A university flight laboratory studies how insects hover, climb and recover from a tumble. It needs an insect-scale flapping-wing microrobot that its own staff can build by hand, in small numbers, and fly every week. The robot flies indoors in still room air, inside a closed enclosure, on a light wire tether. It will hit walls and the floor often and should fly again afterwards.

The laboratory already has four high-voltage amplifier channels with one common return, and the robot must run from them. Steering must come from these four signals alone: hover, climb, and tilt in any direction. There is no need for a battery, electronics or sensors on board. Infrared cameras track retroreflective balls 1.5 mm across, so the robot must carry these where the cameras can see them, also for a moment when it is upside down. Later experiments will hang small instruments under its centre.

It starts from a flat floor and must stand there on its own, with nothing but its feet and the tether near the ground.

| Item | Target or limit |
|---|---|
| Yearly volume | 20 robots |
| Circle swept by the beating wings | at most 65 mm across |
| Standing height, with tracking balls | at most 16 mm |
| Mass, without payload and tether | at most 0.85 g |
| Payload | 0.5 g |
| Supply, each of four channels | sine from 0 to 1,925 V, at most 7 mA peak to peak |
| Tracking balls | at least four seen from above, at least one from below |
| Floor clearance, except feet and tether | at least 1.5 mm |
| Knocks | flies again after hitting the enclosure wall |

## Design

**What the wings must lift**

At the limits, 0.85 g plus 0.5 g of payload weighs 13.2 mN. I aim for 0.75 g, which weighs 7.4 mN alone and 12.3 mN loaded. The supply fixes the rest: four signals, high voltage, little current.

**Four wings, one channel each**

Two wings would each have to lift 6.6 mN at the limit, and would need extra drives for steering. Four wings lift 3.3 mN each, and unequal lift tilts the robot. So I use four equal modules in a cross, each with one drive and one outward wing.

**A motor that survives a wall**

Coil motors with gears do not fit the mass: four motors and four wings share 0.85 g. Piezoceramic benders of this size take only a few hundred volts and are brittle. A rolled dielectric elastomer suits the voltage, and it is rubber.

The roll is platinum-cure silicone of 0.22 MPa: eleven layers of 36 µm with ten nanotube electrodes between them. The strip is 48.3 mm long and winds to 5.8 mm across and 5 mm long. Nine layers are active, so their total width is 9 × 47.5 = 428 mm. Blocked force is half of permittivity × V² × width / layer thickness, or 0.58 N at 1,925 V. A 40 mm strip would give only 0.48 N.

The roll is also the return spring: 0.22 × 48.3 × 0.396 / 4.9 = 0.86 N/mm. I estimate that it resonates with linkages and wing a little under the 330 Hz wingbeat. The stroke needs this resonance; a steady voltage does not reach it.

**Half a millimetre into 55 degrees**

A slider-crank turns the roll's travel into stroke. Pins are out: 0.02 mm of play on a 0.6 mm crank is 1.9° lost at each joint. Every pivot is therefore a polyimide film between 0.07 mm carbon skins.

The crank is 0.6 mm. For 55° the cap travels 2 × 0.6 × sin 27.5° = 0.55 mm. On a 0.7 mm crank the same travel gives 47°, and lift, which goes with the square of the stroke, falls to about 6.0 to 7.3 mN for four wings. That is less than the robot's weight. A shorter crank costs torque. The sine drive has a first harmonic of half the blocked force, 0.29 N, which is 175 µN·m at 0.6 mm. I estimate the need at 165 µN·m, of which air drag takes 110 whatever the crank. At 0.5 mm only 146 µN·m would be left. Even at 0.6 mm the 6% in hand is a guess, so the full 55° isn't shown; a module must reach it on the balance beam, or the roll must grow.

The main film is 51 µm thick with 0.8 mm free next to the crank. Plain bending strains it by 0.051 × 0.48 / (2 × 0.8) = 1.5%, and by 1.7% in the input strip, where the coupler's 3.4° tilt adds. The link's force bends it unevenly, and I estimate 2.7% in all, against yield near 3%.

The drive also pushes steadily with 0.375 × 0.58 = 0.22 N, which would put the stroke off centre. So the roll is cut 0.1 mm short and glued up under a 0.22 N pull. Without voltage the wing rests 15° to one side.

**Keeping the cap straight**

The link pulls beside the roll's axis, and a soft roll cannot hold its own end. Two guides, above and below, are slider-cranks turned a quarter turn, with 0.5 mm cranks. Their 25 µm film, 2 mm wide and 0.6 mm free, has 11 µN·m a radian against 61 for a main flexure. The four long flexures of both guides add 4 × 0.0114 / 0.5² = 0.18 N/mm to the roll's 0.86.

**A wing that pitches itself**

A second drive for pitch would double the channels. Instead the 14 mm wing hangs from a film hinge along its whole leading edge, and air and inertia turn it. The hinge is 20.3 µm polyimide with a 0.45 mm gap: 2,500 × 14 × 0.0203³ / (12 × 0.45) = 0.054 N·mm a radian. With an estimated 5.9 mg·mm² of blade and moving air, the pitch mode of a rigid blade lies near 480 Hz; the give of spar and veins brings it closer to the wingbeat, but not below it. A 12.7 µm film would put it near 240 Hz, and the wing would turn against the stroke. At 59° each way the film is strained by 2.3%.

The blade is a 0.07 mm carbon frame with 2 µm polyester on one face. Its two middle veins taper from 0.14 to 0.07 mm to keep the trailing edge light.

**A frame narrower than its motor**

A box round the 6.2 mm end caps would be well over 6 mm wide. I let the roll stand out through windows in the side plates, so the frame is 2.9 mm wide and its cross plates are less than half as long. It is built of 0.16 mm cross-ply carbon plates with tabs, slots and ribs. Two glass-laminate centre frames join the modules at the hub, and a carbon brace above and one below tie neighbours further out. Eight carbon legs stop under tabs of the rear webs.

**High voltage beside carbon**

Carbon conducts, so the moving, live end drives the linkages through a glass-laminate yoke and connectors. Its cap has 0.1 mm of varnish, good for 4 kV, and so coated stays 0.46 mm behind the window's front edge at full stroke. The fixed cap stands on 0.25 mm of glass laminate.

Each live lead, 30 µm enamelled copper, swings in a loop to a glue tie on the side plate and then lies still to its pad. A lower plate takes the tether's five wires; an upper plate gathers the four returns. Soft glue relieves the wires at the lower plate.

**Processes for twenty a year**

Eighty modules a year do not pay for tooling. The frame's plates, legs, caps, braces, crank blocks and glass pieces are laser-cut flat, and the two connector plates are etched from copper-clad laminate. Linkages and wings are laminated as whole sheets on two pins, with the gaps cut beforehand, and then cut free, so the laser sets each flexure's length. Silicone layers are spin-cast, stamped with electrodes, cut and wound. Tracking balls, wire, nanotube ink, adhesives and varnish are bought.

**Gluing order**

1. Wind each roll, bond on the caps with their leads hooked in, add the yoke, and varnish the live end.
2. Stand the webs in the side plates, then add ribs and shelves.
3. Slide insulator and roll in through the side window, and push the glass key in from behind to centre the fixed end.
4. Push the connectors through the front web into the yoke.
5. Hang the module front down with the 0.22 N weight on the moving cap, and glue the linkages with their films flat. These laps slide until they set, which takes up the error in roll length.
6. Glue the wing root and its packer into the crank's fork, then add the legs.
7. Join four modules on the centre frames; add plates, braces and balls, and bring leads and tether to their pads.

Nothing unscrews, so each module is tried on a balance beam before step 7.

**Against the brief**

- Volume, 20 a year: not shown. Hand building needs no tooling, but 80 modules are about three a fortnight, and the first must be timed.
- Swept circle: met, 58.3 mm of 65.
- Height: met, 13.8 mm of 16 to the highest ball.
- Mass: 0.75 g planned, and up to 0.78 g by my estimate of the pieces. That is 8% under the limit on an estimate, so it stays unproven until the model's volumes and the glue are summed; each robot is weighed.
- Payload: missed by the hand sum. Lift per wing is 0.5 × 1.2 × (1.5 to 1.8) × 995² / 2 × 4.74 × 10⁻⁹ = 2.1 to 2.5 mN, so 8.4 to 10.1 mN in all. That carries the robot but not the 12.3 mN with payload. The sum leaves out the speed that pitching gives the trailing edge; with it I estimate nearly 4 mN a wing, still to be tested. The fixing for instruments is a bar, 0.8 mm wide, across the bore of the lower connector plate: a thread tied round its 0.5 mm waist hangs them under the centre, inside the live pads. The plate's ring alone would offer only a place for glue, and each change of instrument would mean breaking it. Half a gram bends the bar with about 5 MPa, which is little for glass laminate. Before release, wings and rolls must both grow until even the low end of the hand sum is above 3.3 mN a wing, which only balances the weight at the limits, with enough over to climb and tilt. The swept circle leaves 6.7 mm for this, but the mass only 0.07 g and the supply an estimated 0.4 mA; if that is too little, I must ask the laboratory which of its limits could move. The model still has the wings and rolls at their present size, without this growth.
- Supply: open. 1.3 nF at 330 Hz draws 5.2 mA peak to peak at the roll's free length. The capacitance rises as the roll lengthens, and I estimate 6.6 mA of the 7 allowed, still to be measured; above that the active width must shrink, which takes force that the stroke needs.
- Steering: to be tested in flight. The hand sum leaves 1.0 to 2.7 mN for it without payload, and nothing with payload until wings and rolls grow.
- Tracking balls: met, five above and two below, for four and one.
- Floor clearance: met, 1.9 mm for 1.5 under the side plates' short skids. The robot stands on eight feet, opposite ones 11.4 mm apart.
- Knocks: to be tested. The wing tips hit first; what spar and films then bear must be worked out before release.

The weak spots are my own trades. The linkage films run close to yield at full stroke, and their life there is unproven. For weekly flying, at 1.2 million beats an hour, a module must first outlast the planned hours at full stroke, or get longer flexures. By the hand sum, hover alone needs 47 to 51° of the 55°; only the higher estimate of lift keeps full stroke for climbs and flips. A roll softer than 0.8 N/mm falls short of the stroke. The wing's pitch tuning is close, so a soft blade loses lift.

design.py (build123d, millimetres) builds the pieces and their assembly, and ends with product, the parts list, where each made piece names the folder of its shop programs. Part 1 of 2:

FILE: design.py
"""Four-winged flying microrobot: four rolled elastomer actuators, flexure linkages and long-hinge wings."""

import math
from collections import namedtuple

from build123d import *


# In a module x runs outward from the robot's centre, y to the left, and z up from the actuator's axis.
# A flat piece is built in XY about its middle plane.

Stock = namedtuple("Stock", "ordered grade")
LAMINATE = "phenolic laminate"
CARBON = Stock("M55J carbon-epoxy, cross-ply 0/90", LAMINATE)
SKIN_CARBON = Stock("M55J carbon-epoxy, fibres along X, sheet adhesive tacked on", LAMINATE)
VEIN_CARBON = Stock("M55J carbon-epoxy, outer plies along the veins, middle ply along X, sheet adhesive tacked on both faces", LAMINATE)
GLASS = Stock("G10 glass-epoxy", LAMINATE)
POLYIMIDE = Stock("polyimide film, 2.5 GPa", "PET")
POLYESTER = Stock("polyester film", "PET")
ELASTOMER = Stock("platinum-cure silicone P7670, 0.22 MPa, cast in layers with nanotube electrodes", "silicone")
PLATE = 0.16  # carbon sheet of the frames
DOUBLE = 2 * PLATE
SKIN = 0.07  # carbon on each side of a flexure film
BOND = 0.012  # sheet adhesive, tacked on the carbon and cut with it; left as a gap
MIL = 0.0254
MAIN_FILM = 2 * MIL  # stays elastic at full stroke with the wing's inertia on it
HINGE_FILM = 0.8 * MIL  # the wing's pitch spring: it keeps the pitch mode just above the wingbeat, and a softer one would turn the wing against the stroke
GUIDE_FILM = MIL  # stays elastic at full stroke with the main linkage's side load on it
MEMBRANE = 0.002
GLUE_GAP = 0.01  # on each side of a sheet in its slot
SLOT = PLATE + 2 * GLUE_GAP
TAB = 1.0
CORNER = 0.08  # inside corners leave room for the beam; on a tab's tip it is the lead-in

# ---- Airframe
MODULES = 4
SPACING = 360 / MODULES
DIAGONAL = SPACING / 2
AXIS_HEIGHT = 8.0  # of the actuators above the floor
FRAME_WIDTH = 2.9
INSIDE = FRAME_WIDTH - 2 * PLATE
FRAME_FRONT, FRAME_REAR, FRAME_HEEL = 13.0, 5.0, 4.6
END_HEIGHT, CROWN_HEIGHT = 4.0, 4.5
CROWN = (7.55, 10.05)
LUG_LENGTH = 0.3  # carries the main linkage
FRONT_WEB_X, REAR_WEB_X = 12.5, 5.48
FRONT_FACE = FRONT_WEB_X + PLATE / 2  # the linkages stop on it
WINDOW_REAR, WINDOW_FRONT, WINDOW_HEIGHT = REAR_WEB_X + PLATE / 2, 12.2, 7.0
WEB_TABS = (-2.6, 0, 2.6)
WEB_WINDOWS = ((-3.3, -2.0, 2.3), (-1.3, 1.3, 2.1), (2.0, 3.3, 2.3))  # bottom, top and width: the three input links pass through
LADDER_Z = 3.9
LADDER_REAR = 5.1
LADDER_TABS = (6.5, 8.8, 11.1)
LADDER_WINDOW_WIDTH = 1.9
LADDER_WINDOWS = ((5.9, 7.35), (7.95, 9.65), (10.25, 12.0))
RIB_X = (7.65, 9.95)
SHELF_Z = 1.75
WEB_HEIGHT = 2 * LADDER_Z - PLATE
DECK_Z = LADDER_Z + PLATE / 2
SKID_WIDTH, SKID_Z = 0.4, -6.0  # the short splayed legs of a side plate
FRONT_SKID_LEAN, REAR_SKID_LEAN = 28, 24
LEG_X, LEG_HEAD = 5.4, 0.45  # the head is glued on the side plate
LEG_WIDTH, LEG_TOE, LEG_BOW = 0.3, 0.22, 0.3  # under the frame the leg tapers, and bows outward
LEG_HIP, LEG_NECK = AXIS_HEIGHT - END_HEIGHT, 0.3  # the head narrows to the leg over this length
LEG_LENGTH = AXIS_HEIGHT + WEB_TABS[0] - TAB / 2  # from the floor to the rear web's lowest tab
LEG_FINGER = 0.4  # lies behind that tab and keeps the leg upright

# ---- Actuator
ROLL_LENGTH, ROLL_DIAMETER = 5.0, 5.8  # as fitted
ROLL_STRETCH = 0.1  # without voltage; its pull holds the flexures bent and the wing at its rest
ROLL_FREE = ROLL_LENGTH - ROLL_STRETCH
LAYER, ELECTRODES = 0.036, 10  # a silicone layer; the electrodes between the layers are live and return in turn
ROLL_SHEET = (ELECTRODES + 1) * LAYER
ELECTRODE = 0.00003  # a nanotube film; the silicone is drawn with no room for it
CONTACT = 0.025  # ink brushed on each end of the roll joins the bared edges of that pole's films
ELECTRODE_MARGIN = 0.4  # bare silicone between an electrode and the other pole's end, and at the strip's two ends
ROLL_PITCH = ROLL_SHEET + 0.01
ROLL_HALF_TURNS = 7
ROLL_START = 0.05  # straight end in the bore
ROLL_CORE = ROLL_DIAMETER / 2 - ROLL_SHEET - (ROLL_HALF_TURNS - 1.5) * ROLL_PITCH / 2
ROLL_RADII = [ROLL_CORE + k * ROLL_PITCH / 2 for k in range(ROLL_HALF_TURNS)]
ROLL_CENTRE = (ROLL_PITCH / 4, ROLL_CORE + ROLL_SHEET)  # the actuator's axis, from the sheet's inner end
STRIP_LENGTH = ROLL_START + sum(math.pi * (radius + ROLL_SHEET / 2) for radius in ROLL_RADII)
ELASTOMER_MODULUS, PERMITTIVITY = 0.22, 3.0 * 8.854e-12  # MPa; farads a metre
ROLL_RATE = ELASTOMER_MODULUS * STRIP_LENGTH * ROLL_SHEET / ROLL_FREE  # 0.86 N/mm: with linkages and wing it resonates near the wingbeat
ROLL_RATE_LIMITS = (0.8, 1.3)  # of a capped roll; a softer one falls short of the stroke
FREQUENCY, VOLTS = 330, 1925
ACTIVE_WIDTH = (ELECTRODES - 1) * (STRIP_LENGTH - 2 * ELECTRODE_MARGIN)  # of all the layers that lie between two electrodes
CAPACITANCE = PERMITTIVITY * ACTIVE_WIDTH * (ROLL_FREE - 2 * ELECTRODE_MARGIN) / LAYER / 1000
# Newtons from one roll held still, at full voltage and at the 1,700 V of hover: half of the electric pressure acts along the axis
BLOCKED_FORCE, HOVER_FORCE = round(PERMITTIVITY * VOLTS**2 * ACTIVE_WIDTH / LAYER / 2, 1), 0.45
CAP_DIAMETER = 6.2
EAR_Y, EAR_WIDTH, EAR_HOLE = 3.35, 0.6, 0.2  # the lead is hooked in here
BEAD_LENGTH, BEAD_COAT = 0.5, 0.04  # conductive adhesive: how far it creeps along the roll, and how thick it lies
SEAL, SEAL_LAP = 0.1, 0.15  # insulating varnish over the live end, good for 4 kV, and its lap on the bare roll
EAR_DROP, EAR_DROP_TAIL, EAR_DROP_TIP = 1.0, 0.8, 0.16  # soft white glue round the ear; the lead leaves by its tail
YOKE_WIDTH, YOKE_HEIGHT, YOKE_CORNER = 2.4, 6.0, 0.9
INSULATOR = 0.25
CONNECTOR, CONNECTOR_WIDTH = 0.15, 1.2
PILOT, KEY_HEAD = 0.8, 0.4  # a glass tab enters each cap inside the roll's bore and centres it
INSULATOR_X = REAR_WEB_X + PLATE / 2
ROLL_X = INSULATOR_X + INSULATOR + PLATE + BEAD_COAT
YOKE_X = ROLL_X + ROLL_LENGTH + BEAD_COAT + PLATE

# ---- Linkages: slider-cranks of two laminated strips whose outer ends are joined by a block
STROKE, PITCH = 55, 118  # peak to peak
REST = 15  # without voltage the roll is short and pulls the wing this far to the left
MAIN_FLEXURE, MAIN_COUPLER = 0.8, 0.8  # free film next to the crank, and from flexure to flexure; long, to keep the film elastic
GUIDE_FLEXURE, GUIDE_COUPLER = 0.6, 0.75  # long for the same reason
INPUT_FLEXURE = 0.2  # free film between input link and coupler; it bends by 6 degrees at most
BOND_HOLE, BOND_HOLES, BOND_PITCH = 0.2, 3, 0.5  # in the film inside a coupler: the adhesive flows through and bonds its two skins to each other
INPUT_LENGTH, CHEEK = 0.55, 0.5  # the links at the two ends of an input strip
SHOULDER = 0.35  # on a cheek; it stops on the block, so that the two strips of a linkage are in register
FOOT_LENGTH = 0.35  # a ground link's wide foot nests between the shelves or the side plates
MAIN_X, MAIN_CRANK, MAIN_WIDTH = 13.8, 0.6, 1.8  # the crank turns the roll's travel into the stroke
MAIN_GROUND, MAIN_FOOT = MAIN_X - MAIN_FLEXURE / 2 - FRONT_FACE, 2 * SHELF_Z - SLOT
PRONG_LENGTH, PRONG_UNDER, PRONG_TIP = 2.1, 0.36, 0.1
PACKER = PLATE  # with its two glue lines it fills the fork beside the wing's tab, so that the root is held on both sides
GUIDE_X, GUIDE_CRANK, GUIDE_WIDTH = 13.4, 0.5, 2.0
GUIDE_GROUND, GUIDE_FOOT = GUIDE_X - GUIDE_FLEXURE / 2 - FRONT_FACE, INSIDE - 2 * GLUE_GAP
GUIDE_SWING, COUPLER_SWING = 35, 6  # degrees each way
MAIN_HALF, GUIDE_HALF, WING_HALF = (film / 2 + BOND + SKIN for film in (MAIN_FILM, GUIDE_FILM, HINGE_FILM))  # half a laminate's thickness
MAIN_Y = -INSIDE / 2 + MAIN_HALF
GUIDE_Z = SHELF_Z + PLATE / 2 + GUIDE_HALF
RETRACTED = MAIN_CRANK * math.sin(math.radians(REST))
PRELOAD = ROLL_RATE * (ROLL_STRETCH + RETRACTED)  # 0.22 N in the roll with the films flat: it cancels the drive's mean push and centres the stroke
GUIDE_REST = math.degrees(math.asin(RETRACTED / GUIDE_CRANK))
MAIN_CONNECTOR_Y = MAIN_Y + MAIN_CRANK * math.cos(math.radians(REST)) + MAIN_HALF + CONNECTOR / 2
GUIDE_CONNECTOR_Z = GUIDE_Z + GUIDE_CRANK * math.cos(math.radians(GUIDE_REST)) + GUIDE_HALF + CONNECTOR / 2

# ---- Wing: x along the span from the root, y up from the pitch axis
WING_ROOT, SPAN = 1.3, 14.0  # the root lies this far from the stroke axis
WING_DROP = 0.2  # of the pitch axis under the actuator's
HINGE_GAP, STRIP = 0.45, 0.1  # bare film, and the carbon border under it, which carries the veins
SPAR_ROOT, SPAR_TIP = HINGE_GAP / 2 + 0.25, HINGE_GAP / 2 + 0.06  # top of the spar, the tapered border over it
ROOT_TAB_BACK, ROOT_TAB_TOP, ROOT_TAB_FOOT = 0.2, 0.6, 1.8
ROOT_TAB_UNDER, ROOT_TAB_HEIGHT = PRONG_UNDER + WING_DROP, 1.1
VEIN_ANGLE, VEIN_WIDTH, VEIN_BLEND = 45, 0.14, 0.9
VEIN_TIP = 0.07  # the veins taper, which keeps the trailing edge light
VEINS = ((3.45, 5.55), (9.7, 3.25))  # where each leaves the strip, and the chord at its end
ROOT_VEIN_OUTER = ((0.05, -1.5), (0.25, -2.1), (3.55, -5.4))
ROOT_VEIN_INNER = ((3.6, -5.35), (0.37, -1.95), (0.3, -1.3))
ROOT_BLEND = 0.55
TIP_SPUR, TIP_BLEND = (13.85, -0.7), 0.25
TRAILING_EDGE = ((6.5, -5.85), (10.9, -4.65), (13.45, -1.9))  # between the veins
CELL_DEPTH = 6.3  # the cells between the veins run on past the trailing edge, so that the veins hang in their sheet
STRIP_BOTTOM = -HINGE_GAP / 2 - STRIP
VEIN_ENDS = [(x + (chord + STRIP_BOTTOM) / math.tan(math.radians(VEIN_ANGLE)), -chord) for x, chord in VEINS]

# ---- What joins the modules
CENTRE_Z = 2.45
CENTRE_FLAT, CENTRE_SIDE, CENTRE_BAR = 4.95, 3.6, 0.3
BAR_WIDTH = 0.35  # of the braces
HUB_BORE = 3.6
BRACE_X, BRACE_FOOT = 11.2, 1.6  # where a brace lies on the side plates, and over what length
BRACE_SEAT, BRACE_SEAT_ALONG, BRACE_SEAT_OUT = 1.2, 4.6, 0.7  # carries a marker
BOARD = 0.1  # copper-clad glass laminate
GROUND_PLATE = 5.0
GROUND_PAD_X, GROUND_PAD_Y, ROUND_PAD = 1.2, 0.5, 0.65
LIVE_HUB, LIVE_ARM, LIVE_REACH = 5.6, 1.7, 6.5
LIVE_PAD_RADIUS, LIVE_PAD = 5.65, 0.65
RETURN_PAD_RADIUS = 2.7  # just outside the centre frame's hub
HANGER, HANGER_WAIST = 0.8, 0.5  # a bar across the live plate's bore; an instrument's thread is tied round its waist
WIRE, WIRE_HOLE = 0.05, 0.3  # 30 um copper in red enamel
TETHER_HEADING, TETHER_LANDING, TETHER_REACH = 135, 13, 18
RELIEF_FOOT, RELIEF_HEIGHT = 1.1, 0.2  # a film of clear soft glue covers each pad of the live plate on both faces, and relieves its wire
SILVER_FOOT, SILVER_HEIGHT = 0.9, 0.35  # conductive adhesive on the ground plate's pads
TIE_X, TIE_Z, TIE_FOOT, TIE, TIE_OUT = 9.3, -3.95, 0.9, 0.5, 0.75  # a drop of the soft glue holds the live lead this far off the side plate
MARKER, MARKER_HEIGHT, MARKER_FOOT, MARKER_FOOT_HEIGHT = 1.5, 0.8, 1.25, 0.1
MARKER_Y = 0.65
CENTRE_MARKER = (1.9, -0.6)
CROWN_SLOPE = (CROWN_HEIGHT - END_HEIGHT) / (FRAME_FRONT - CROWN[1])
BRACE_SPAN = math.sqrt(2) * (BRACE_X - (FRAME_WIDTH - PLATE) / 2)
LEAD_SIDES = (1, -1, 1, -1)  # the side of each module on which its caps have their ears
LIVE_PADS = [Vector(LIVE_PAD_RADIUS, 0).rotate(Axis.Z, DIAGONAL + SPACING * k) for k in range(MODULES)]
RETURN_PAD = Vector(RETURN_PAD_RADIUS, 0).rotate(Axis.Z, TETHER_HEADING)
TETHER_PADS = [*LIVE_PADS, RETURN_PAD]
GROUND_PADS = [Vector(GROUND_PAD_X, side * GROUND_PAD_Y).rotate(Axis.Z, SPACING * k) for k, side in enumerate(LEAD_SIDES)]

# Ways of the leads in a module, as point and heading. A live lead swings in a loop across the stroke, from the ear to its tie:
# it resonates above 800 Hz, and a wingbeat bends it by less than 40 MPa. From there it lies still, and runs to its pad
# along the roll if the ears are on the pad's side, else under the frame.
TIE_Y = FRAME_WIDTH / 2 + TIE_OUT
LEAD_LOOP = [((11.2, 5.4, -3.2), (0, 0.1, -1)), ((11.0, 2.8, -5.2), (0, -1, 0))]
LEAD_BESIDE = [((7.4, 3.0, -3.7), (-1, 0.6, 0.5))]
LEAD_UNDER = [((7.6, -1.4, -5.2), (-0.4, 1, -0.4)), ((7.0, 1.6, -5.2), (-0.1, 1, 0.3)), ((6.5, 3.6, -2.9), (-0.4, 0.4, 1))]
LEAD_ARCH = ((5.2, 4.2, -1.5), (-1, 0.2, 0))
RETURN_WAY = [((5.1, 3.5, 2.0), (-1, -0.1, 1)), ((3.2, 2.3, 3.5), (-1, -0.8, 0.2))]
# The tether's wires keep 1 apart: where each sags past the legs, and its lane on the floor.
TETHER_SAG = 1.5
TETHER_WAYS = (((4, -7), -2), ((9, 0), 0), ((4, 7), 2), ((0, 1.2), 1), ((5.5, -1.2), -1))


# ---- Sketches that several pieces share
def nearest(sketch, *points):
    return [sketch.vertices().sort_by_distance((*p, 0))[0] for p in points]


def plate_of(outline, thickness):
    with BuildPart() as plate:
        extrude(outline, amount=thickness / 2, both=True)
    return plate.part


def link_outline(length, width):
    with BuildSketch() as link:
        Rectangle(length, width, align=(Align.MIN, Align.CENTER))
    return link.sketch


def plain_plate(length, width, thickness):
    return plate_of(link_outline(length, width), thickness)


def stepped_outline(length, width, step, step_width):
    """Along X from the origin; its first part, as long as step, has a width of its own."""
    narrow = min(width, step_width) / 2
    with BuildSketch() as outline:
        Rectangle(step, step_width, align=(Align.MIN, Align.CENTER))
        with Locations((step, 0)):
            Rectangle(length - step, width, align=(Align.MIN, Align.CENTER))
        fillet(nearest(outline, *[(x, s * y) for x, y in ((step, narrow), (0, step_width / 2)) for s in (1, -1)]), CORNER)
    return outline.sketch


def web_outline():
    with BuildSketch() as web:
        Rectangle(INSIDE, WEB_HEIGHT)
        RectangleRounded(TAB, WEB_HEIGHT + 2 * PLATE, CORNER)
        with Locations(*[(0, z) for z in WEB_TABS]):
            RectangleRounded(FRAME_WIDTH, TAB, CORNER)
    return web.sketch


def main_crank_outline():
    top, shoulder = MAIN_WIDTH / 2, (CHEEK - DOUBLE, SHOULDER - MAIN_WIDTH / 2)
    with BuildSketch() as crank:
        Polygon((0, -top), (shoulder[0], -top), shoulder, (CHEEK, shoulder[1]), (CHEEK, PRONG_UNDER), (PRONG_LENGTH, PRONG_UNDER), (PRONG_LENGTH, PRONG_UNDER + PRONG_TIP), (CHEEK, top), (0, top), align=None)
        fillet(nearest(crank, shoulder, (CHEEK, PRONG_UNDER)), CORNER)
    return crank.sketch


def spar_outline(bottom):
    with BuildSketch() as spar:
        Polygon((0, bottom), (SPAN, bottom), (SPAN, SPAR_TIP), (ROOT_TAB_FOOT, SPAR_ROOT), (ROOT_TAB_TOP, ROOT_TAB_HEIGHT), (-ROOT_TAB_BACK, ROOT_TAB_HEIGHT), (-ROOT_TAB_BACK, ROOT_TAB_UNDER), (0, ROOT_TAB_UNDER), align=None)
        fillet(nearest(spar, (0, ROOT_TAB_UNDER), (ROOT_TAB_FOOT, SPAR_ROOT)), CORNER)
    return spar.sketch


# ---- Airframe: twelve plates that form six I-beams
def make_side_plate():
    with BuildPart() as side:
        with BuildSketch() as outline:
            with BuildLine():
                upper = [(FRAME_HEEL, CENTRE_Z - PLATE), (FRAME_HEEL, CENTRE_Z + PLATE), (FRAME_REAR, END_HEIGHT), (CROWN[0], CROWN_HEIGHT), (CROWN[1], CROWN_HEIGHT), (FRAME_FRONT, END_HEIGHT)]
                lower = [(x, -z) for x, z in reversed(upper)]
                Polyline(*upper, *lower)
                ThreePointArc(lower[-1], (FRAME_REAR, 0), upper[0])
            make_face()
            with Locations((FRAME_FRONT, 0)):
                Rectangle(2 * LUG_LENGTH, MAIN_WIDTH)
            # Skids splay out from both lower corners
            for x, lean in ((FRAME_FRONT - SKID_WIDTH / 2, FRONT_SKID_LEAN), (FRAME_REAR + SKID_WIDTH / 2, -REAR_SKID_LEAN)):
                length = (-END_HEIGHT - SKID_Z) / math.cos(math.radians(lean))
                with Locations(Location((x, -END_HEIGHT), lean)), Locations((0, SKID_WIDTH)):
                    Rectangle(SKID_WIDTH, length + SKID_WIDTH, align=(Align.CENTER, Align.MAX))
            with Locations(((WINDOW_REAR + WINDOW_FRONT) / 2, 0)):
                RectangleRounded(WINDOW_FRONT - WINDOW_REAR, WINDOW_HEIGHT, CORNER, mode=Mode.SUBTRACT)
            # Slots for the four webs
            with Locations(*[(x, s * LADDER_Z) for x in LADDER_TABS for s in (1, -1)]):
                SlotOverall(TAB + SLOT, SLOT, mode=Mode.SUBTRACT)
            with Locations(*[(x, z) for x in (FRONT_WEB_X, REAR_WEB_X) for z in WEB_TABS]):
                SlotOverall(TAB + SLOT, SLOT, rotation=90, mode=Mode.SUBTRACT)
            # The rear ones are open to the window
            with Locations(*[(REAR_WEB_X, z) for z in WEB_TABS]):
                Rectangle(SLOT, TAB + SLOT, align=(Align.MIN, Align.CENTER), mode=Mode.SUBTRACT)
            # Notches for the cross ribs, the guide shelves and the centre frames
            with Locations(*[(x, s * CROWN_HEIGHT) for x in RIB_X for s in (1, -1)]):
                SlotOverall(2 * (CROWN_HEIGHT - DECK_Z) + SLOT, SLOT, rotation=90, mode=Mode.SUBTRACT)
            with Locations((FRAME_FRONT, SHELF_Z), (FRAME_FRONT, -SHELF_Z)):
                SlotOverall(2 * (FRAME_FRONT - FRONT_WEB_X) - PLATE + SLOT, SLOT, mode=Mode.SUBTRACT)
            with Locations((FRAME_HEEL, CENTRE_Z), (FRAME_HEEL, -CENTRE_Z)):
                SlotOverall(2 * (CENTRE_FLAT - FRAME_HEEL) + SLOT, SLOT, mode=Mode.SUBTRACT)
        extrude(amount=PLATE / 2, both=True)
    return side.part


def make_ladder_web():
    with BuildPart() as ladder:
        with BuildSketch():
            with Locations((LADDER_REAR, 0)):
                Rectangle(FRAME_FRONT - LADDER_REAR, INSIDE, align=(Align.MIN, Align.CENTER))
            with Locations(*[(x, 0) for x in LADDER_TABS]):
                RectangleRounded(TAB, FRAME_WIDTH, CORNER)
            for rear, front in LADDER_WINDOWS:
                with Locations(((rear + front) / 2, 0)):
                    RectangleRounded(front - rear, LADDER_WINDOW_WIDTH, CORNER, mode=Mode.SUBTRACT)
            with Locations(*[(x, 0) for x in (REAR_WEB_X, *RIB_X, FRONT_WEB_X)]):
                SlotOverall(TAB + SLOT, SLOT, rotation=90, mode=Mode.SUBTRACT)
        extrude(amount=PLATE / 2, both=True)
    return ladder.part


def make_front_web():
    outline = web_outline()
    with BuildPart() as web:
        with BuildSketch():
            add(outline)
            for low, high, width in WEB_WINDOWS:
                with Locations((0, (low + high) / 2)):
                    RectangleRounded(width, high - low, CORNER, mode=Mode.SUBTRACT)
            with Locations((0, SHELF_Z), (0, -SHELF_Z)):
                SlotOverall(TAB + SLOT, SLOT, mode=Mode.SUBTRACT)
        extrude(amount=PLATE / 2, both=True)
    return web.part


def pilot_slots(*places):
    with BuildSketch() as slots:
        with Locations(*[(y, 0) for y in places]):
            SlotOverall(PILOT + SLOT, SLOT, rotation=90)
    return slots.sketch


def make_rear_web():
    outline, slot = web_outline(), pilot_slots(MAIN_CONNECTOR_Y)  # a closed plate behind the actuator
    with BuildPart() as web:
        with BuildSketch():
            add(outline)
            # The lowest tabs stand out, and the legs stop under them
            with Locations((0, WEB_TABS[0])):
                RectangleRounded(FRAME_WIDTH + 2 * PLATE, TAB, CORNER)
            add(slot, mode=Mode.SUBTRACT)
        extrude(amount=PLATE / 2, both=True)
    return web.part


def stiffener(depth):
    """A strip across the frame, with a tab for the web on which it stands."""
    with BuildPart() as strip:
        with BuildSketch():
            Rectangle(FRAME_WIDTH, depth, align=(Align.CENTER, Align.MIN))
            RectangleRounded(TAB, 2 * PLATE, CORNER)
        extrude(amount=PLATE / 2, both=True)
    return strip.part


def make_cross_rib():
    return stiffener(CROWN_HEIGHT - DECK_Z)


def make_guide_shelf():
    return stiffener(FRAME_FRONT - FRONT_FACE)


def make_leg():
    """Along X from the floor; +Y is outward."""
    tab_y = REAR_WEB_X - LEG_X
    with BuildPart() as leg:
        with BuildSketch():
            with BuildLine():
                edges = [TangentArc((LEG_HIP - LEG_NECK, s * LEG_WIDTH / 2), (0, LEG_BOW + s * LEG_TOE / 2), tangent=(-1, 0)) for s in (1, -1)]
                head = [(LEG_HIP, LEG_HEAD / 2), (LEG_LENGTH + LEG_FINGER, LEG_HEAD / 2)]
                Polyline(edges[0] @ 0, *head, *[(x, -y) for x, y in reversed(head)], edges[1] @ 0)
                Line(edges[0] @ 1, edges[1] @ 1)
            make_face()
            with Locations((LEG_LENGTH + TAB / 2, tab_y)):
                SlotOverall(TAB + SLOT, SLOT, mode=Mode.SUBTRACT)
            with Locations((LEG_LENGTH, tab_y)):
                Rectangle(TAB, LEG_HEAD, align=(Align.MIN, Align.MIN), mode=Mode.SUBTRACT)
        extrude(amount=PLATE / 2, both=True)
    return leg.part


# ---- Actuator
def make_roll():
    """The active sheet, wound in half turns about Y. Its inner end lies on z = 0 at the origin."""
    with BuildPart() as roll:
        with BuildSketch(Plane.XZ):
            with BuildLine():
                ends = []
                for depth in (0, ROLL_SHEET):
                    edge = Line((-ROLL_START, depth), (0, depth))
                    for radius in ROLL_RADII:
                        edge = JernArc(edge @ 1, edge % 1, radius + ROLL_SHEET - depth, 180)
                    ends.append(edge @ 1)
                Line(*ends)
                Line((-ROLL_START, 0), (-ROLL_START, ROLL_SHEET))
            make_face()
        extrude(amount=ROLL_LENGTH / 2, both=True)
    return roll.part


def winding(low, high):
    """Of the roll's section, what lies between two depths in the sheet, short of the strip's ends."""
    first, last = (math.degrees(ELECTRODE_MARGIN / (radius + ROLL_SHEET / 2)) for radius in (ROLL_RADII[0], ROLL_RADII[-1]))
    sweeps = [180 - first, *[180] * (ROLL_HALF_TURNS - 2), 180 - last]
    with BuildSketch() as band:
        with BuildLine():
            starts, ends = [], []
            for depth in (low, high):
                edge = JernArc((0, depth), (1, 0), ROLL_CORE + ROLL_SHEET - depth, first, mode=Mode.PRIVATE)
                starts.append(edge @ 1)
                for radius, sweep in zip(ROLL_RADII, sweeps):
                    edge = JernArc(edge @ 1, edge % 1, radius + ROLL_SHEET - depth, sweep)
                ends.append(edge @ 1)
            Line(*starts)
            Line(*ends)
        make_face()
    return band.sketch


def electrodes(first, side):
    """Every other nanotube film of the sheet, from that one on. They reach the roll's end on that side, where the ink joins them."""
    films = [winding(LAYER * k - ELECTRODE / 2, LAYER * k + ELECTRODE / 2) for k in range(first, ELECTRODES + 1, 2)]
    ink, end = winding(0, ROLL_SHEET), Plane.XZ.offset(-side * ROLL_LENGTH / 2)
    with BuildPart() as comb:
        with BuildSketch(end):
            add(films)
        extrude(amount=side * (ROLL_LENGTH - ELECTRODE_MARGIN))
        with BuildSketch(end):
            add(ink)
        extrude(amount=-side * CONTACT)
    return comb.part


def make_live_electrodes():
    return electrodes(2, 1)


def make_return_electrodes():
    return electrodes(1, -1)  # the outermost film is a return


def roll_outline(coat):
    """Round the roll's last two half turns, that far outside them."""
    inner, outer = (radius + ROLL_SHEET + coat for radius in ROLL_RADII[-2:])
    with BuildSketch() as outline:
        with BuildLine():
            last = JernArc((0, ROLL_CENTRE[1] - outer), (1, 0), outer, 180)
            before = JernArc(last @ 0, (-1, 0), inner, -180)
            Line(last @ 1, before @ 1)
        make_face()
    return outline.sketch


def cap_outline(hole):
    with BuildSketch() as cap:
        Circle(CAP_DIAMETER / 2)
        SlotCenterPoint((EAR_Y / 2, 0), (EAR_Y, 0), EAR_WIDTH)
        with Locations((EAR_Y, 0)):
            Circle(hole / 2, mode=Mode.SUBTRACT)
    return cap.sketch


def make_end_cap():
    """The pilot takes one slot or the other, by the side of the ear. A strip through both caps' slots aligns them while they are glued on."""
    outline, slots = cap_outline(EAR_HOLE), pilot_slots(MAIN_CONNECTOR_Y, -MAIN_CONNECTOR_Y)
    with BuildPart() as cap:
        with BuildSketch():
            add(outline)
            add(slots, mode=Mode.SUBTRACT)
        extrude(amount=PLATE / 2, both=True)
    return cap.part


def make_live_bead():
    """Conductive adhesive as it has set on the roll: a bond line out to the lead in the cap's ear, and a fillet."""
    cap, coated, bare, ink = cap_outline(WIRE), roll_outline(BEAD_COAT), roll_outline(0), winding(0, ROLL_SHEET)
    end = Plane.XZ.offset(-ROLL_LENGTH / 2)
    with BuildPart() as bead:
        with BuildSketch(end):
            add(coated)
        extrude(amount=BEAD_LENGTH)
        with Locations(end), Locations(ROLL_CENTRE):
            Cone(CAP_DIAMETER / 2, CAP_DIAMETER / 2 - BEAD_LENGTH, BEAD_LENGTH, align=(Align.CENTER, Align.CENTER, Align.MIN))
        with BuildSketch(end):
            add(bare)
        extrude(amount=BEAD_LENGTH, mode=Mode.SUBTRACT)
        with BuildSketch(end), Locations(Location(ROLL_CENTRE, 90)):
            add(cap)
            Circle(ROLL_CORE, mode=Mode.SUBTRACT)
        extrude(amount=-BEAD_COAT)
        with BuildSketch(end):
            add(ink)
        extrude(amount=-CONTACT, mode=Mode.SUBTRACT)
    return bead.part


def make_return_bead():
    live = make_live_bead()
    with BuildPart() as bead:
        mirror(live, about=Plane.XZ)
    return bead.part


def make_live_seal():
    """Varnish as it has set over the live bead and cap, up to the yoke: no live carbon faces the frame."""
    cap, bare, beaded, sealed = cap_outline(0.01), roll_outline(0), roll_outline(BEAD_COAT), roll_outline(BEAD_COAT + SEAL)
    end, rim, up = Plane.XZ.offset(-ROLL_LENGTH / 2), CAP_DIAMETER / 2, (Align.CENTER, Align.CENTER, Align.MIN)
    with BuildPart() as seal:
        with BuildSketch(end):
            add(sealed)
        extrude(amount=BEAD_LENGTH + SEAL_LAP)
        with Locations(end), Locations(ROLL_CENTRE):
            Cone(rim + 1.5 * SEAL, rim + SEAL - BEAD_LENGTH, BEAD_LENGTH + SEAL_LAP, align=up)
        with BuildSketch(end), Locations(ROLL_CENTRE):
            Circle(rim + SEAL)
        extrude(amount=-BEAD_COAT - PLATE - SEAL)
        # The room of roll, bead, cap and yoke
        for outline, length in ((bare, ROLL_LENGTH), (beaded, BEAD_LENGTH)):
            with BuildSketch(end):
                add(outline)
            extrude(amount=length, mode=Mode.SUBTRACT)
        with Locations(end), Locations(ROLL_CENTRE):
            Cone(rim, rim - BEAD_LENGTH, BEAD_LENGTH, align=up, mode=Mode.SUBTRACT)
        with BuildSketch(end), Locations(Location(ROLL_CENTRE, 90)):
            add(cap)
        extrude(amount=-BEAD_COAT - PLATE, mode=Mode.SUBTRACT)
        with BuildSketch(end.offset(-BEAD_COAT - PLATE)), Locations(Location(ROLL_CENTRE, 90)):
            RectangleRounded(YOKE_WIDTH, YOKE_HEIGHT, YOKE_CORNER)
        extrude(amount=-PLATE, mode=Mode.SUBTRACT)
    return seal.part


def make_ear_drop():
    """In a cap's coordinates. Its tail points along -Y."""
    cap, middle = cap_outline(0.01), EAR_Y + EAR_HOLE / 2
    with BuildPart() as drop:
        with BuildSketch():
            with BuildLine():
                flank = Line((middle + EAR_DROP_TIP / 2, -EAR_DROP_TAIL), (middle + 0.4 * EAR_DROP, -0.3 * EAR_DROP))
                RadiusArc(flank @ 1, (middle, EAR_DROP / 2), -EAR_DROP / 2)
                Polyline((middle, EAR_DROP / 2), (middle, -EAR_DROP_TAIL), flank @ 0)
            make_face()
        revolve(axis=Axis((middle, 0, 0), (0, 1, 0)))
        extrude(cap, amount=PLATE / 2 + BEAD_COAT, both=True, mode=Mode.SUBTRACT)
        Cylinder(CAP_DIAMETER / 2 + 1.5 * SEAL, 2 * EAR_DROP, mode=Mode.SUBTRACT)
        with Locations(Plane.XZ), Locations((middle, 0)):
            Cylinder(WIRE / 2, EAR_DROP, align=(Align.CENTER, Align.CENTER, Align.MIN), mode=Mode.SUBTRACT)
    return drop.part


def make_insulator():
    slot = pilot_slots(MAIN_CONNECTOR_Y)
    with BuildPart() as insulator:
        with BuildSketch():
            RectangleRounded(YOKE_WIDTH, YOKE_HEIGHT, YOKE_CORNER)
            add(slot, mode=Mode.SUBTRACT)
        extrude(amount=INSULATOR / 2, both=True)
    return insulator.part


def make_yoke():
    """Of glass laminate, since at full stroke it comes too near the frame for a live part."""
    slot = pilot_slots(MAIN_CONNECTOR_Y)
    with BuildPart() as yoke:
        with BuildSketch():
            RectangleRounded(YOKE_WIDTH, YOKE_HEIGHT, YOKE_CORNER)
            with Locations((0, GUIDE_CONNECTOR_Z), (0, -GUIDE_CONNECTOR_Z)):
                SlotOverall(CONNECTOR_WIDTH + SLOT, SLOT, mode=Mode.SUBTRACT)
            add(slot, mode=Mode.SUBTRACT)
        extrude(amount=PLATE / 2, both=True)
    return yoke.part


def make_locating_key():
    """Its pilot passes through the rear web, the insulator and the fixed cap, and its head stops on the web."""
    pilot = INSULATOR + 2 * PLATE
    return plate_of(stepped_outline(pilot + KEY_HEAD, CONNECTOR_WIDTH, pilot, PILOT), CONNECTOR)


def connector_length(pivot_x, coupler):
    """From the moving cap to the outer edge of a linkage's input link. That lap slides until it is glued, and takes up the error in the roll's length."""
    return pivot_x - RETRACTED - coupler - INPUT_FLEXURE / 2 - YOKE_X


def make_main_connector():
    """Its pilot passes through the yoke and the moving cap, and its shoulders stop on the yoke."""
    return plate_of(stepped_outline(PLATE + connector_length(MAIN_X, MAIN_COUPLER), CONNECTOR_WIDTH, 2 * PLATE, PILOT), CONNECTOR)


def make_guide_connector():
    """It passes through the yoke and stops on the cap."""
    with BuildPart() as connector:
        with BuildSketch() as outline:
            Rectangle(connector_length(GUIDE_X, GUIDE_COUPLER), CONNECTOR_WIDTH, align=(Align.MIN, Align.CENTER))
            fillet(outline.vertices().group_by(Axis.X)[0], CORNER)
        extrude(amount=CONNECTOR / 2, both=True)
    return connector.part


# ---- Linkages: x outward from a flexure's middle, y along it; the crank turns toward -z.
# No skin is ever loose: the flexure gaps are cut in whole sheets, which are stacked with the film on two pins and pressed, and then each strip is cut free.
def flexure_radius(length, angle):
    """Of the film's middle plane, where it is bent by that angle between two links."""
    return length / 2 / math.tan(math.radians(angle / 2))


def travel(stroke):
    """Of the moving cap from its rest, with the wing at that angle from the radial."""
    rest, angle = math.radians(REST), math.radians(stroke)
    coupler = math.sqrt(MAIN_COUPLER**2 - (MAIN_CRANK * (math.cos(angle) - math.cos(rest))) ** 2)
    return RETRACTED - MAIN_CRANK * math.sin(angle) + MAIN_COUPLER - coupler


def flexure_film(tail, length, head, width, thickness, angle):
    """A strip's film, flat when free and drawn as the resting roll bends it. The outline tail lies in the inner links, and head in the crank."""
    with BuildPart() as film:
        with BuildSketch(), Locations((-length / 2 - tail.bounding_box().max.X, 0)):
            add(tail)
        extrude(amount=thickness / 2, both=True)
        with BuildSketch(Plane.YZ.offset(-length / 2)):
            Rectangle(width, thickness)
        revolve(axis=Axis((-length / 2, 0, -flexure_radius(length, angle)), (0, 1, 0)), revolution_arc=angle)
        with BuildSketch(Plane.XY.rotated((0, angle, 0))), Locations((length / 2, 0)):
            add(head)
        extrude(amount=thickness / 2, both=True)
    return film.part


def coupler_length(coupler, flexure):
    """Of a coupler's skins, between its two flexures."""
    return coupler - (flexure + INPUT_FLEXURE) / 2


def input_tail(coupler, flexure, width):
    """An input strip's film from the input link's inner edge to the coupler's outer edge."""
    start, length = INPUT_LENGTH + INPUT_FLEXURE, coupler_length(coupler, flexure)
    with BuildSketch() as tail:
        Rectangle(start + length, width, align=(Align.MIN, Align.CENTER))
        with Locations((start + length / 2, 0)), GridLocations(0, BOND_PITCH, 1, BOND_HOLES):
            Circle(BOND_HOLE / 2, mode=Mode.SUBTRACT)
    return tail.sketch


def main_ground_outline():
    return stepped_outline(MAIN_GROUND, MAIN_WIDTH, FOOT_LENGTH, MAIN_FOOT)


def make_main_ground_film():
    return flexure_film(main_ground_outline(), MAIN_FLEXURE, main_crank_outline(), MAIN_WIDTH, MAIN_FILM, REST)


def make_main_input_film():
    return flexure_film(input_tail(MAIN_COUPLER, MAIN_FLEXURE, MAIN_WIDTH), MAIN_FLEXURE, main_crank_outline(), MAIN_WIDTH, MAIN_FILM, REST)


def make_main_ground_skin():
    return plate_of(main_ground_outline(), SKIN)


def make_main_input_skin():
    return plain_plate(INPUT_LENGTH, MAIN_WIDTH, SKIN)


def make_main_coupler_skin():
    return plain_plate(coupler_length(MAIN_COUPLER, MAIN_FLEXURE), MAIN_WIDTH, SKIN)


def make_main_crank_skin():
    return plate_of(main_crank_outline(), SKIN)


def make_root_packer():
    outline = main_crank_outline()
    with BuildPart() as packer:
        extrude(outline, amount=PACKER / 2, both=True)
        split(bisect_by=Plane.YZ.offset(CHEEK + CORNER))
    return packer.part


def crank_block(crank, half, width, low, high):
    """It stands across the strips and sets the crank's length. Each cheek lies in a notch, which reaches from low to high along the flexure."""
    with BuildPart() as block:
        with BuildSketch():
            Rectangle(crank + 2 * half, width)
            with Locations(*[(s * (crank / 2 + half), (low + high) / 2) for s in (1, -1)]):
                RectangleRounded(4 * half + 2 * GLUE_GAP, high - low + SLOT, CORNER, mode=Mode.SUBTRACT)
        extrude(amount=DOUBLE / 2, both=True)
    return block.part


def make_main_block():
    return crank_block(MAIN_CRANK, MAIN_HALF, MAIN_WIDTH, SHOULDER - MAIN_WIDTH / 2, MAIN_WIDTH / 2)


def guide_ground_outline():
    return stepped_outline(GUIDE_GROUND, GUIDE_WIDTH, FOOT_LENGTH, GUIDE_FOOT)


def guide_crank_outline():
    with BuildSketch() as crank:
        Rectangle(CHEEK - DOUBLE, GUIDE_WIDTH, align=(Align.MIN, Align.CENTER))
        Rectangle(CHEEK, GUIDE_WIDTH - 2 * SHOULDER, align=(Align.MIN, Align.CENTER))
        fillet(nearest(crank, *[(CHEEK - DOUBLE, s * (GUIDE_WIDTH / 2 - SHOULDER)) for s in (1, -1)]), CORNER)
    return crank.sketch


def make_guide_ground_film():
    return flexure_film(guide_ground_outline(), GUIDE_FLEXURE, guide_crank_outline(), GUIDE_WIDTH, GUIDE_FILM, GUIDE_REST)


def make_guide_input_film():
    return flexure_film(input_tail(GUIDE_COUPLER, GUIDE_FLEXURE, GUIDE_WIDTH), GUIDE_FLEXURE, guide_crank_outline(), GUIDE_WIDTH, GUIDE_FILM, GUIDE_REST)


def make_guide_ground_skin():
    return plate_of(guide_ground_outline(), SKIN)


def make_guide_input_skin():
    return plain_plate(INPUT_LENGTH, GUIDE_WIDTH, SKIN)


def make_guide_coupler_skin():
    return plain_plate(coupler_length(GUIDE_COUPLER, GUIDE_FLEXURE), GUIDE_WIDTH, SKIN)


def make_guide_crank_skin():
    return plate_of(guide_crank_outline(), SKIN)


def make_guide_block():
    return crank_block(GUIDE_CRANK, GUIDE_HALF, GUIDE_WIDTH, SHOULDER - GUIDE_WIDTH / 2, GUIDE_WIDTH / 2 - SHOULDER)


# ---- Wing: carbon, polyimide, carbon and polyester, stacked on two pins as whole sheets, pressed, and cut out as one
def blade_outline():
    ends = [ROOT_VEIN_OUTER[-1], *VEIN_ENDS, TIP_SPUR]
    with BuildSketch() as blade:
        with BuildLine():
            Polyline(TIP_SPUR, (SPAN, STRIP_BOTTOM), (SPAN, -HINGE_GAP / 2), (0, -HINGE_GAP / 2), (0, STRIP_BOTTOM), *ROOT_VEIN_OUTER)
            for start, middle, end in zip(ends, TRAILING_EDGE, ends[1:]):
                ThreePointArc(start, middle, end)
        make_face()
    return blade.sketch


def vein_cells():
    """The three openings between the root vein, the two long veins and the spur at the tip."""

    def run_on(start, through):
        share = (-CELL_DEPTH - start[1]) / (through[1] - start[1])
        return (start[0] + share * (through[0] - start[0]), -CELL_DEPTH)

    across, across_tip = (width / 2 / math.sin(math.radians(VEIN_ANGLE)) for width in (VEIN_WIDTH, VEIN_TIP))
    root_corner = (ROOT_VEIN_INNER[-1][0], STRIP_BOTTOM)
    tip_corner = (TIP_SPUR[0] - VEIN_WIDTH, STRIP_BOTTOM)
    with BuildSketch() as cells:
        Polygon(run_on(ROOT_VEIN_INNER[1], ROOT_VEIN_INNER[0]), run_on(tip_corner, TIP_SPUR), tip_corner, root_corner, *ROOT_VEIN_INNER[:0:-1], align=None)
        with Locations(*[Location((x, STRIP_BOTTOM), -VEIN_ANGLE) for x, _ in VEINS]):
            Rectangle(4 * CELL_DEPTH, VEIN_TIP, mode=Mode.SUBTRACT)
        for (x, _), (end, depth) in zip(VEINS, VEIN_ENDS):
            Polygon((x - across, STRIP_BOTTOM), (end - across_tip, depth), (end + across_tip, depth), (x + across, STRIP_BOTTOM), align=None, mode=Mode.SUBTRACT)
        fillet(nearest(cells, *[(x - across, STRIP_BOTTOM) for x, _ in VEINS]), VEIN_BLEND)
        fillet(nearest(cells, *[(x + across, STRIP_BOTTOM) for x, _ in VEINS]), CORNER)
        fillet(nearest(cells, root_corner, *ROOT_VEIN_INNER[1:]), ROOT_BLEND)
        fillet(nearest(cells, tip_corner), TIP_BLEND)
    return cells.sketch


def make_wing_spar():
    return plate_of(spar_outline(HINGE_GAP / 2), SKIN)


def make_hinge_film():
    return plate_of(spar_outline(STRIP_BOTTOM), HINGE_FILM)


def make_hinge_strip():
    return plain_plate(SPAN, STRIP, SKIN)


def make_vein_frame():
    blade, cells = blade_outline(), vein_cells()
    with BuildPart() as frame:
        with BuildSketch():
            add(blade)
            add(cells, mode=Mode.SUBTRACT)
        extrude(amount=SKIN / 2, both=True)
    return frame.part


def make_membrane():
    return plate_of(blade_outline(), MEMBRANE)

# ---- What joins the modules
def make_centre_frame():
    """Eight bars in a ring, with four spokes to a hub. Each short bar lies in a module's notches, and its tongue meets the rear web.
    Its pale glass laminate insulates the connector plates from the carbon airframes."""
    corners = [Vector(CENTRE_FLAT, s * CENTRE_SIDE / 2).rotate(Axis.Z, SPACING * k) for k in range(MODULES) for s in (-1, 1)]
    with BuildPart() as frame:
        with BuildSketch():
            ring = Polygon(*corners, align=None)
            offset(ring, -CENTRE_BAR, kind=Kind.INTERSECTION, mode=Mode.SUBTRACT)
            with PolarLocations(0, MODULES):
                Rectangle(CENTRE_FLAT, CENTRE_BAR, align=(Align.MIN, Align.CENTER))
            with PolarLocations(CENTRE_FLAT, MODULES):
                Rectangle(REAR_WEB_X - PLATE / 2 - CENTRE_FLAT, INSIDE - 2 * GLUE_GAP, align=(Align.MIN, Align.CENTER))
            Circle(HUB_BORE / 2 + CENTRE_BAR)
            Circle(HUB_BORE / 2, mode=Mode.SUBTRACT)
        extrude(amount=PLATE / 2, both=True)
    return frame.part


def brace_outline():
    with BuildSketch() as brace:
        Rectangle(BRACE_SPAN, BAR_WIDTH)
        with Locations(*[Location((s * BRACE_SPAN / 2, 0), -s * DIAGONAL) for s in (1, -1)]):
            SlotOverall(BRACE_FOOT, BAR_WIDTH)
    return brace.sketch


def make_lower_brace():
    outline = brace_outline()
    with BuildPart() as brace:
        extrude(outline, amount=PLATE / 2, both=True)
    return brace.part


def make_upper_brace():
    outline = brace_outline()
    with BuildPart() as brace:
        with BuildSketch():
            add(outline)
            with Locations((BRACE_SEAT_ALONG, 0)):
                Rectangle(BRACE_SEAT, BRACE_SEAT_OUT, align=(Align.CENTER, Align.MAX))
            with Locations((BRACE_SEAT_ALONG, -BRACE_SEAT_OUT)):
                Circle(BRACE_SEAT / 2)
        extrude(amount=PLATE / 2, both=True)
    return brace.part


def make_ground_plate():
    with BuildPart() as plate:
        with BuildSketch():
            Circle(GROUND_PLATE / 2)
            Circle(WIRE_HOLE / 2, mode=Mode.SUBTRACT)
        extrude(amount=BOARD)
    return plate.part


def make_live_plate():
    with BuildPart() as plate:
        with BuildSketch():
            Circle(LIVE_HUB / 2)
            with PolarLocations(0, MODULES, start_angle=DIAGONAL):
                Rectangle(LIVE_REACH, LIVE_ARM, align=(Align.MIN, Align.CENTER))
            Circle(HUB_BORE / 2, mode=Mode.SUBTRACT)
            # The bar for instruments, bare of copper
            Rectangle(LIVE_HUB - HANGER, HANGER)
            with Locations((0, HANGER / 2), (0, -HANGER / 2)):
                Circle((HANGER - HANGER_WAIST) / 2, mode=Mode.SUBTRACT)
            with Locations(*TETHER_PADS):
                Circle(WIRE_HOLE / 2, mode=Mode.SUBTRACT)
        extrude(amount=BOARD)
    return plate.part


def glue_drop(foot, height):
    """A dome on a pad, with the wire along its axis."""
    radius = (foot**2 / 4 + height**2) / (2 * height)
    with BuildPart() as drop:
        with Locations((0, 0, height - radius)):
            Sphere(radius)
        split(bisect_by=Plane.XY)
        Hole(WIRE / 2)
    return drop.part


def make_strain_relief():
    return glue_drop(RELIEF_FOOT, RELIEF_HEIGHT)


def make_silver_drop():
    return glue_drop(SILVER_FOOT, SILVER_HEIGHT)


def make_lead_tie():
    """It stands on the side plate along Z, and the lead passes through it along X."""
    with BuildPart() as tie:
        Cone(TIE_FOOT / 2, TIE / 2, TIE_OUT + TIE / 2, align=(Align.CENTER, Align.CENTER, Align.MIN))
        fillet(tie.edges().sort_by(Axis.Z)[-1], 0.4 * TIE)
        with Locations(Plane.YZ), Locations((0, TIE_OUT)):
            Hole(WIRE / 2)
    return tie.part


def make_marker():
    with BuildPart() as marker:
        Cylinder(MARKER_FOOT / 2, MARKER_FOOT_HEIGHT, align=(Align.CENTER, Align.CENTER, Align.MIN))
        with Locations((0, 0, MARKER_HEIGHT)):
            Sphere(MARKER / 2)
    return marker.part


# ---- Places
def lay(origin, along, normal):
    return Plane(origin, along, normal).location


X, Y, Z = Vector(1, 0, 0), Vector(0, 1, 0), Vector(0, 0, 1)
CENTRE = Pos(0, 0, AXIS_HEIGHT)
MODULE = [CENTRE * Rot(0, 0, SPACING * k) for k in range(MODULES)]
BOTH = (1, -1)


def each(*places):
    """Those places in every module, one module after the other."""
    return [module * place for module in MODULE for place in places]


class Linkages:
    """The places of the layers in linkages of one size. Each base is a fixed pivot."""

    def __init__(self, bases, crank, coupler, flexure, angle, half, ground):
        layers = [Pos(0, 0, s * (half - SKIN / 2)) for s in BOTH]
        turn = Rot(0, angle, 0)
        self.pivots = bases
        self.cranks = [base * turn for base in bases]
        self.crank_pins = [base * Pos((turn * Pos(0, 0, -crank)).position) for base in bases]
        self.input_pins = [pin * Pos(-coupler, 0, 0) for pin in self.crank_pins]
        self.ground_skins = [base * Pos(-flexure / 2 - ground, 0, 0) * layer for base in bases for layer in layers]
        self.coupler_skins = [pin * Pos(INPUT_FLEXURE / 2, 0, 0) * layer for pin in self.input_pins for layer in layers]
        self.input_skins = [pin * Pos(-INPUT_FLEXURE / 2 - INPUT_LENGTH, 0, 0) * layer for pin in self.input_pins for layer in layers]
        self.crank_strips = [place * Pos(flexure / 2, 0, z) for place in self.cranks for z in (0, -crank)]
        self.crank_skins = [strip * layer for strip in self.crank_strips for layer in layers]
        self.blocks = [place * lay((flexure / 2 + CHEEK - DOUBLE / 2, 0, -crank / 2), -Z, X) for place in self.cranks]


MAIN = Linkages(each(lay((MAIN_X, MAIN_Y, 0), X, -Y)), MAIN_CRANK, MAIN_COUPLER, MAIN_FLEXURE, REST, MAIN_HALF, MAIN_GROUND)
GUIDE = Linkages(each(*[lay((GUIDE_X, 0, s * GUIDE_Z), X, -s * Z) for s in BOTH]), GUIDE_CRANK, GUIDE_COUPLER, GUIDE_FLEXURE, GUIDE_REST, GUIDE_HALF, GUIDE_GROUND)
WING = [crank * Pos(WING_ROOT, -WING_DROP, -MAIN_HALF - WING_HALF) for crank in MAIN.cranks]
WING_SKIN_Z = WING_HALF - SKIN / 2
PACKERS = [crank * Pos(MAIN_FLEXURE / 2, 0, -MAIN_CRANK / 2 - WING_HALF) for crank in MAIN.cranks]

# The roll's outer end lies on the side of the ears, as a seam along it.
ROLL_AXIS = Pos(-ROLL_CENTRE[0], 0, -ROLL_CENTRE[1])
ROLLS = [module * lay((ROLL_X + ROLL_LENGTH / 2, 0, 0), s * Z, s * Y) * ROLL_AXIS for module, s in zip(MODULE, LEAD_SIDES)]
CAP_X = (INSULATOR_X + INSULATOR + PLATE / 2, YOKE_X - PLATE / 2)
# The return lead leaves its ear upward, and the live lead downward.
EAR_DROPS = [module * lay((x, 0, 0), s * Y, up * s * X) for module, s in zip(MODULE, LEAD_SIDES) for x, up in zip(CAP_X, (-1, 1))]
TIES = [module * lay((TIE_X, s * FRAME_WIDTH / 2, TIE_Z), X, s * Y) for module, s in zip(MODULE, LEAD_SIDES)]

# A brace lies across the sloping edges of two neighbouring side plates.
BRACE_MIDDLE = (BRACE_X + (FRAME_WIDTH - PLATE) / 2) / 2
BRACE_Z = END_HEIGHT + CROWN_SLOPE * (FRAME_FRONT - BRACE_X)
BRACE_PLACE = lay((BRACE_MIDDLE, -BRACE_MIDDLE, BRACE_Z), X + Y, (CROWN_SLOPE, -CROWN_SLOPE, 1)) * Pos(0, 0, PLATE / 2 + GLUE_GAP)
UPPER_BRACE = CENTRE * BRACE_PLACE
LOWER_BRACE = MODULE[1] * Rot(180, 0, 0) * BRACE_PLACE
GROUND_PLATE_Z = CENTRE_Z + PLATE / 2
LIVE_PLATE_Z = -CENTRE_Z - PLATE / 2 - BOARD
RELIEFS = [CENTRE * lay(pad + z * Z, X, up * Z) for z, up in ((LIVE_PLATE_Z, -1), (LIVE_PLATE_Z + BOARD, 1)) for pad in TETHER_PADS]
SILVER_DROPS = [CENTRE * Pos(pad + (GROUND_PLATE_Z + BOARD) * Z) for pad in (*GROUND_PADS, Vector())]

# Five markers look up; two look down, for the cameras to follow a flip.
MARKERS = [
    *[module * Pos(FRONT_WEB_X, MARKER_Y, DECK_Z) for module in MODULE[1:]],
    UPPER_BRACE * Pos(BRACE_SEAT_ALONG, -BRACE_SEAT_OUT, PLATE / 2),
    CENTRE * Pos(*CENTRE_MARKER, GROUND_PLATE_Z + BOARD),
    MODULE[1] * Pos(FRONT_WEB_X, 0, -DECK_Z) * Rot(180, 0, 0),
    MODULE[2] * Pos(RIB_X[1], MARKER_Y, -CROWN_HEIGHT) * Rot(180, 0, 0),
]

if __name__ == "__main__":
    side_plate, ladder_web, front_web, rear_web = make_side_plate(), make_ladder_web(), make_front_web(), make_rear_web()
    cross_rib, guide_shelf, leg = make_cross_rib(), make_guide_shelf(), make_leg()
    roll, end_cap, insulator, yoke = make_roll(), make_end_cap(), make_insulator(), make_yoke()
    live_electrodes, return_electrodes = make_live_electrodes(), make_return_electrodes()
    live_bead, return_bead, live_seal, locating_key = make_live_bead(), make_return_bead(), make_live_seal(), make_locating_key()
    ear_drop, lead_tie, silver_drop = make_ear_drop(), make_lead_tie(), make_silver_drop()
    main_connector, guide_connector = make_main_connector(), make_guide_connector()
    main_ground_film, main_input_film, main_block = make_main_ground_film(), make_main_input_film(), make_main_block()
    main_ground_skin, main_input_skin = make_main_ground_skin(), make_main_input_skin()
    main_coupler_skin, main_crank_skin = make_main_coupler_skin(), make_main_crank_skin()
    guide_ground_film, guide_input_film, guide_block = make_guide_ground_film(), make_guide_input_film(), make_guide_block()
    guide_ground_skin, guide_input_skin = make_guide_ground_skin(), make_guide_input_skin()
    guide_coupler_skin, guide_crank_skin = make_guide_coupler_skin(), make_guide_crank_skin()
    wing_spar, hinge_film, hinge_strip = make_wing_spar(), make_hinge_film(), make_hinge_strip()
    vein_frame, membrane, root_packer = make_vein_frame(), make_membrane(), make_root_packer()
    centre_frame, strain_relief, marker = make_centre_frame(), make_strain_relief(), make_marker()

    assembly = Compound(children=[
        *[place * side_plate for place in each(*[lay((0, s * (FRAME_WIDTH - PLATE) / 2, 0), X, -Y) for s in BOTH])],  # Side plate
        *[place * ladder_web for place in each(*[Pos(0, 0, s * LADDER_Z) for s in BOTH])],  # Ladder web
        *[place * front_web for place in each(lay((FRONT_WEB_X, 0, 0), Y, X))],  # Front web
        *[place * rear_web for place in each(lay((REAR_WEB_X, 0, 0), Y, X))],  # Rear web
        *[place * cross_rib for place in each(*[lay((x, 0, s * DECK_Z), s * Y, X) for s in BOTH for x in RIB_X])],  # Cross rib
        *[place * guide_shelf for place in each(*[lay((FRONT_FACE, 0, s * SHELF_Z), -Y, Z) for s in BOTH])],  # Guide shelf
        *[place * leg for place in each(*[lay((LEG_X, s * (FRAME_WIDTH + PLATE) / 2, -AXIS_HEIGHT), Z, Y) for s in BOTH])],  # Leg
        *[place * insulator for place in each(lay((INSULATOR_X + INSULATOR / 2, 0, 0), Y, X))],  # Insulator
        *[place * locating_key for place in each(lay((CAP_X[0] + PLATE / 2, MAIN_CONNECTOR_Y, 0), -X, Y))],  # Locating key
        *[place * roll for place in ROLLS],  # Roll
        *[place * live_electrodes for place in ROLLS],  # Live electrodes
        *[place * return_electrodes for place in ROLLS],  # Return electrodes
        *[place * live_bead for place in ROLLS],  # Live bead
        *[place * return_bead for place in ROLLS],  # Return bead
        *[place * live_seal for place in ROLLS],  # Live seal
        *[place * ear_drop for place in EAR_DROPS],  # Ear drop
        *[place * lead_tie for place in TIES],  # Lead tie
        *[module * lay((x, 0, 0), s * Y, X) * end_cap for module, s in zip(MODULE, LEAD_SIDES) for x in CAP_X],  # End cap
        *[place * yoke for place in each(lay((YOKE_X + PLATE / 2, 0, 0), Y, X))],  # Yoke
        *[place * main_connector for place in each(lay((YOKE_X - PLATE, MAIN_CONNECTOR_Y, 0), X, -Y))],  # Main connector
        *[place * guide_connector for place in each(*[Pos(YOKE_X, 0, s * GUIDE_CONNECTOR_Z) for s in BOTH])],  # Guide connector
        *[place * main_ground_film for place in MAIN.pivots],  # Main ground film
        *[place * main_input_film for place in MAIN.crank_pins],  # Main input film
        *[place * main_ground_skin for place in MAIN.ground_skins],  # Main ground skin
        *[place * main_input_skin for place in MAIN.input_skins],  # Main input skin
        *[place * main_coupler_skin for place in MAIN.coupler_skins],  # Main coupler skin
        *[place * main_crank_skin for place in MAIN.crank_skins],  # Main crank skin
        *[place * main_block for place in MAIN.blocks],  # Main block
        *[place * guide_ground_film for place in GUIDE.pivots],  # Guide ground film
        *[place * guide_input_film for place in GUIDE.crank_pins],  # Guide input film
        *[place * guide_ground_skin for place in GUIDE.ground_skins],  # Guide ground skin
        *[place * guide_input_skin for place in GUIDE.input_skins],  # Guide input skin
        *[place * guide_coupler_skin for place in GUIDE.coupler_skins],  # Guide coupler skin
        *[place * guide_crank_skin for place in GUIDE.crank_skins],  # Guide crank skin
        *[place * guide_block for place in GUIDE.blocks],  # Guide block
        *[place * Pos(0, 0, s * WING_SKIN_Z) * wing_spar for place in WING for s in BOTH],  # Wing spar
        *[place * hinge_film for place in WING],  # Hinge film
        *[place * Pos(0, STRIP_BOTTOM + STRIP / 2, -WING_SKIN_Z) * hinge_strip for place in WING],  # Hinge strip
        *[place * Pos(0, 0, WING_SKIN_Z) * vein_frame for place in WING],  # Vein frame
        *[place * Pos(0, 0, WING_HALF + BOND + MEMBRANE / 2) * membrane for place in WING],  # Membrane
        *[place * root_packer for place in PACKERS],  # Root packer
        *[CENTRE * Pos(0, 0, s * CENTRE_Z) * centre_frame for s in BOTH],  # Centre frame
        UPPER_BRACE * make_upper_brace(),  # Upper brace-1
        LOWER_BRACE * make_lower_brace(),  # Lower brace-1
        CENTRE * Pos(0, 0, GROUND_PLATE_Z) * make_ground_plate(),  # Ground plate-1
        CENTRE * Pos(0, 0, LIVE_PLATE_Z) * make_live_plate(),  # Live plate-1
        *[place * strain_relief for place in RELIEFS],  # Strain relief
        *[place * silver_drop for place in SILVER_DROPS],  # Silver drop
        *[place * marker for place in MARKERS],  # Marker
    ])

    def made(stock, finish, *names, **words):
        return {name: {"folder": name.lower().replace(" ", "_"), "material": stock.grade, "finish": finish, **words} for name in names}

    def at(place, point=(0, 0, 0)):
        return list((place * Pos(point)).position)

    def way(place, direction):
        return list(((place * Pos(direction)).position - place.position).normalized())

    def copies(name, k, count=1):
        """The copies of a piece in the k-th module or linkage, where each has that many."""
        return [f"{name}-{k * count + i + 1}" for i in range(count)]

    def put(names, place, direction, distance):
        return {"put": names, "from": way(place, direction), "travel": distance}

    def glue(first, *others):
        joins.extend([first, other, "glue"] for other in others)

    def wire(place, *points):
        """Points are (body, point, heading) in that place."""
        cables.append({"d": WIRE, "finish": RED, "through": [[body, at(place, point), way(place, heading)] for body, point, heading in points]})
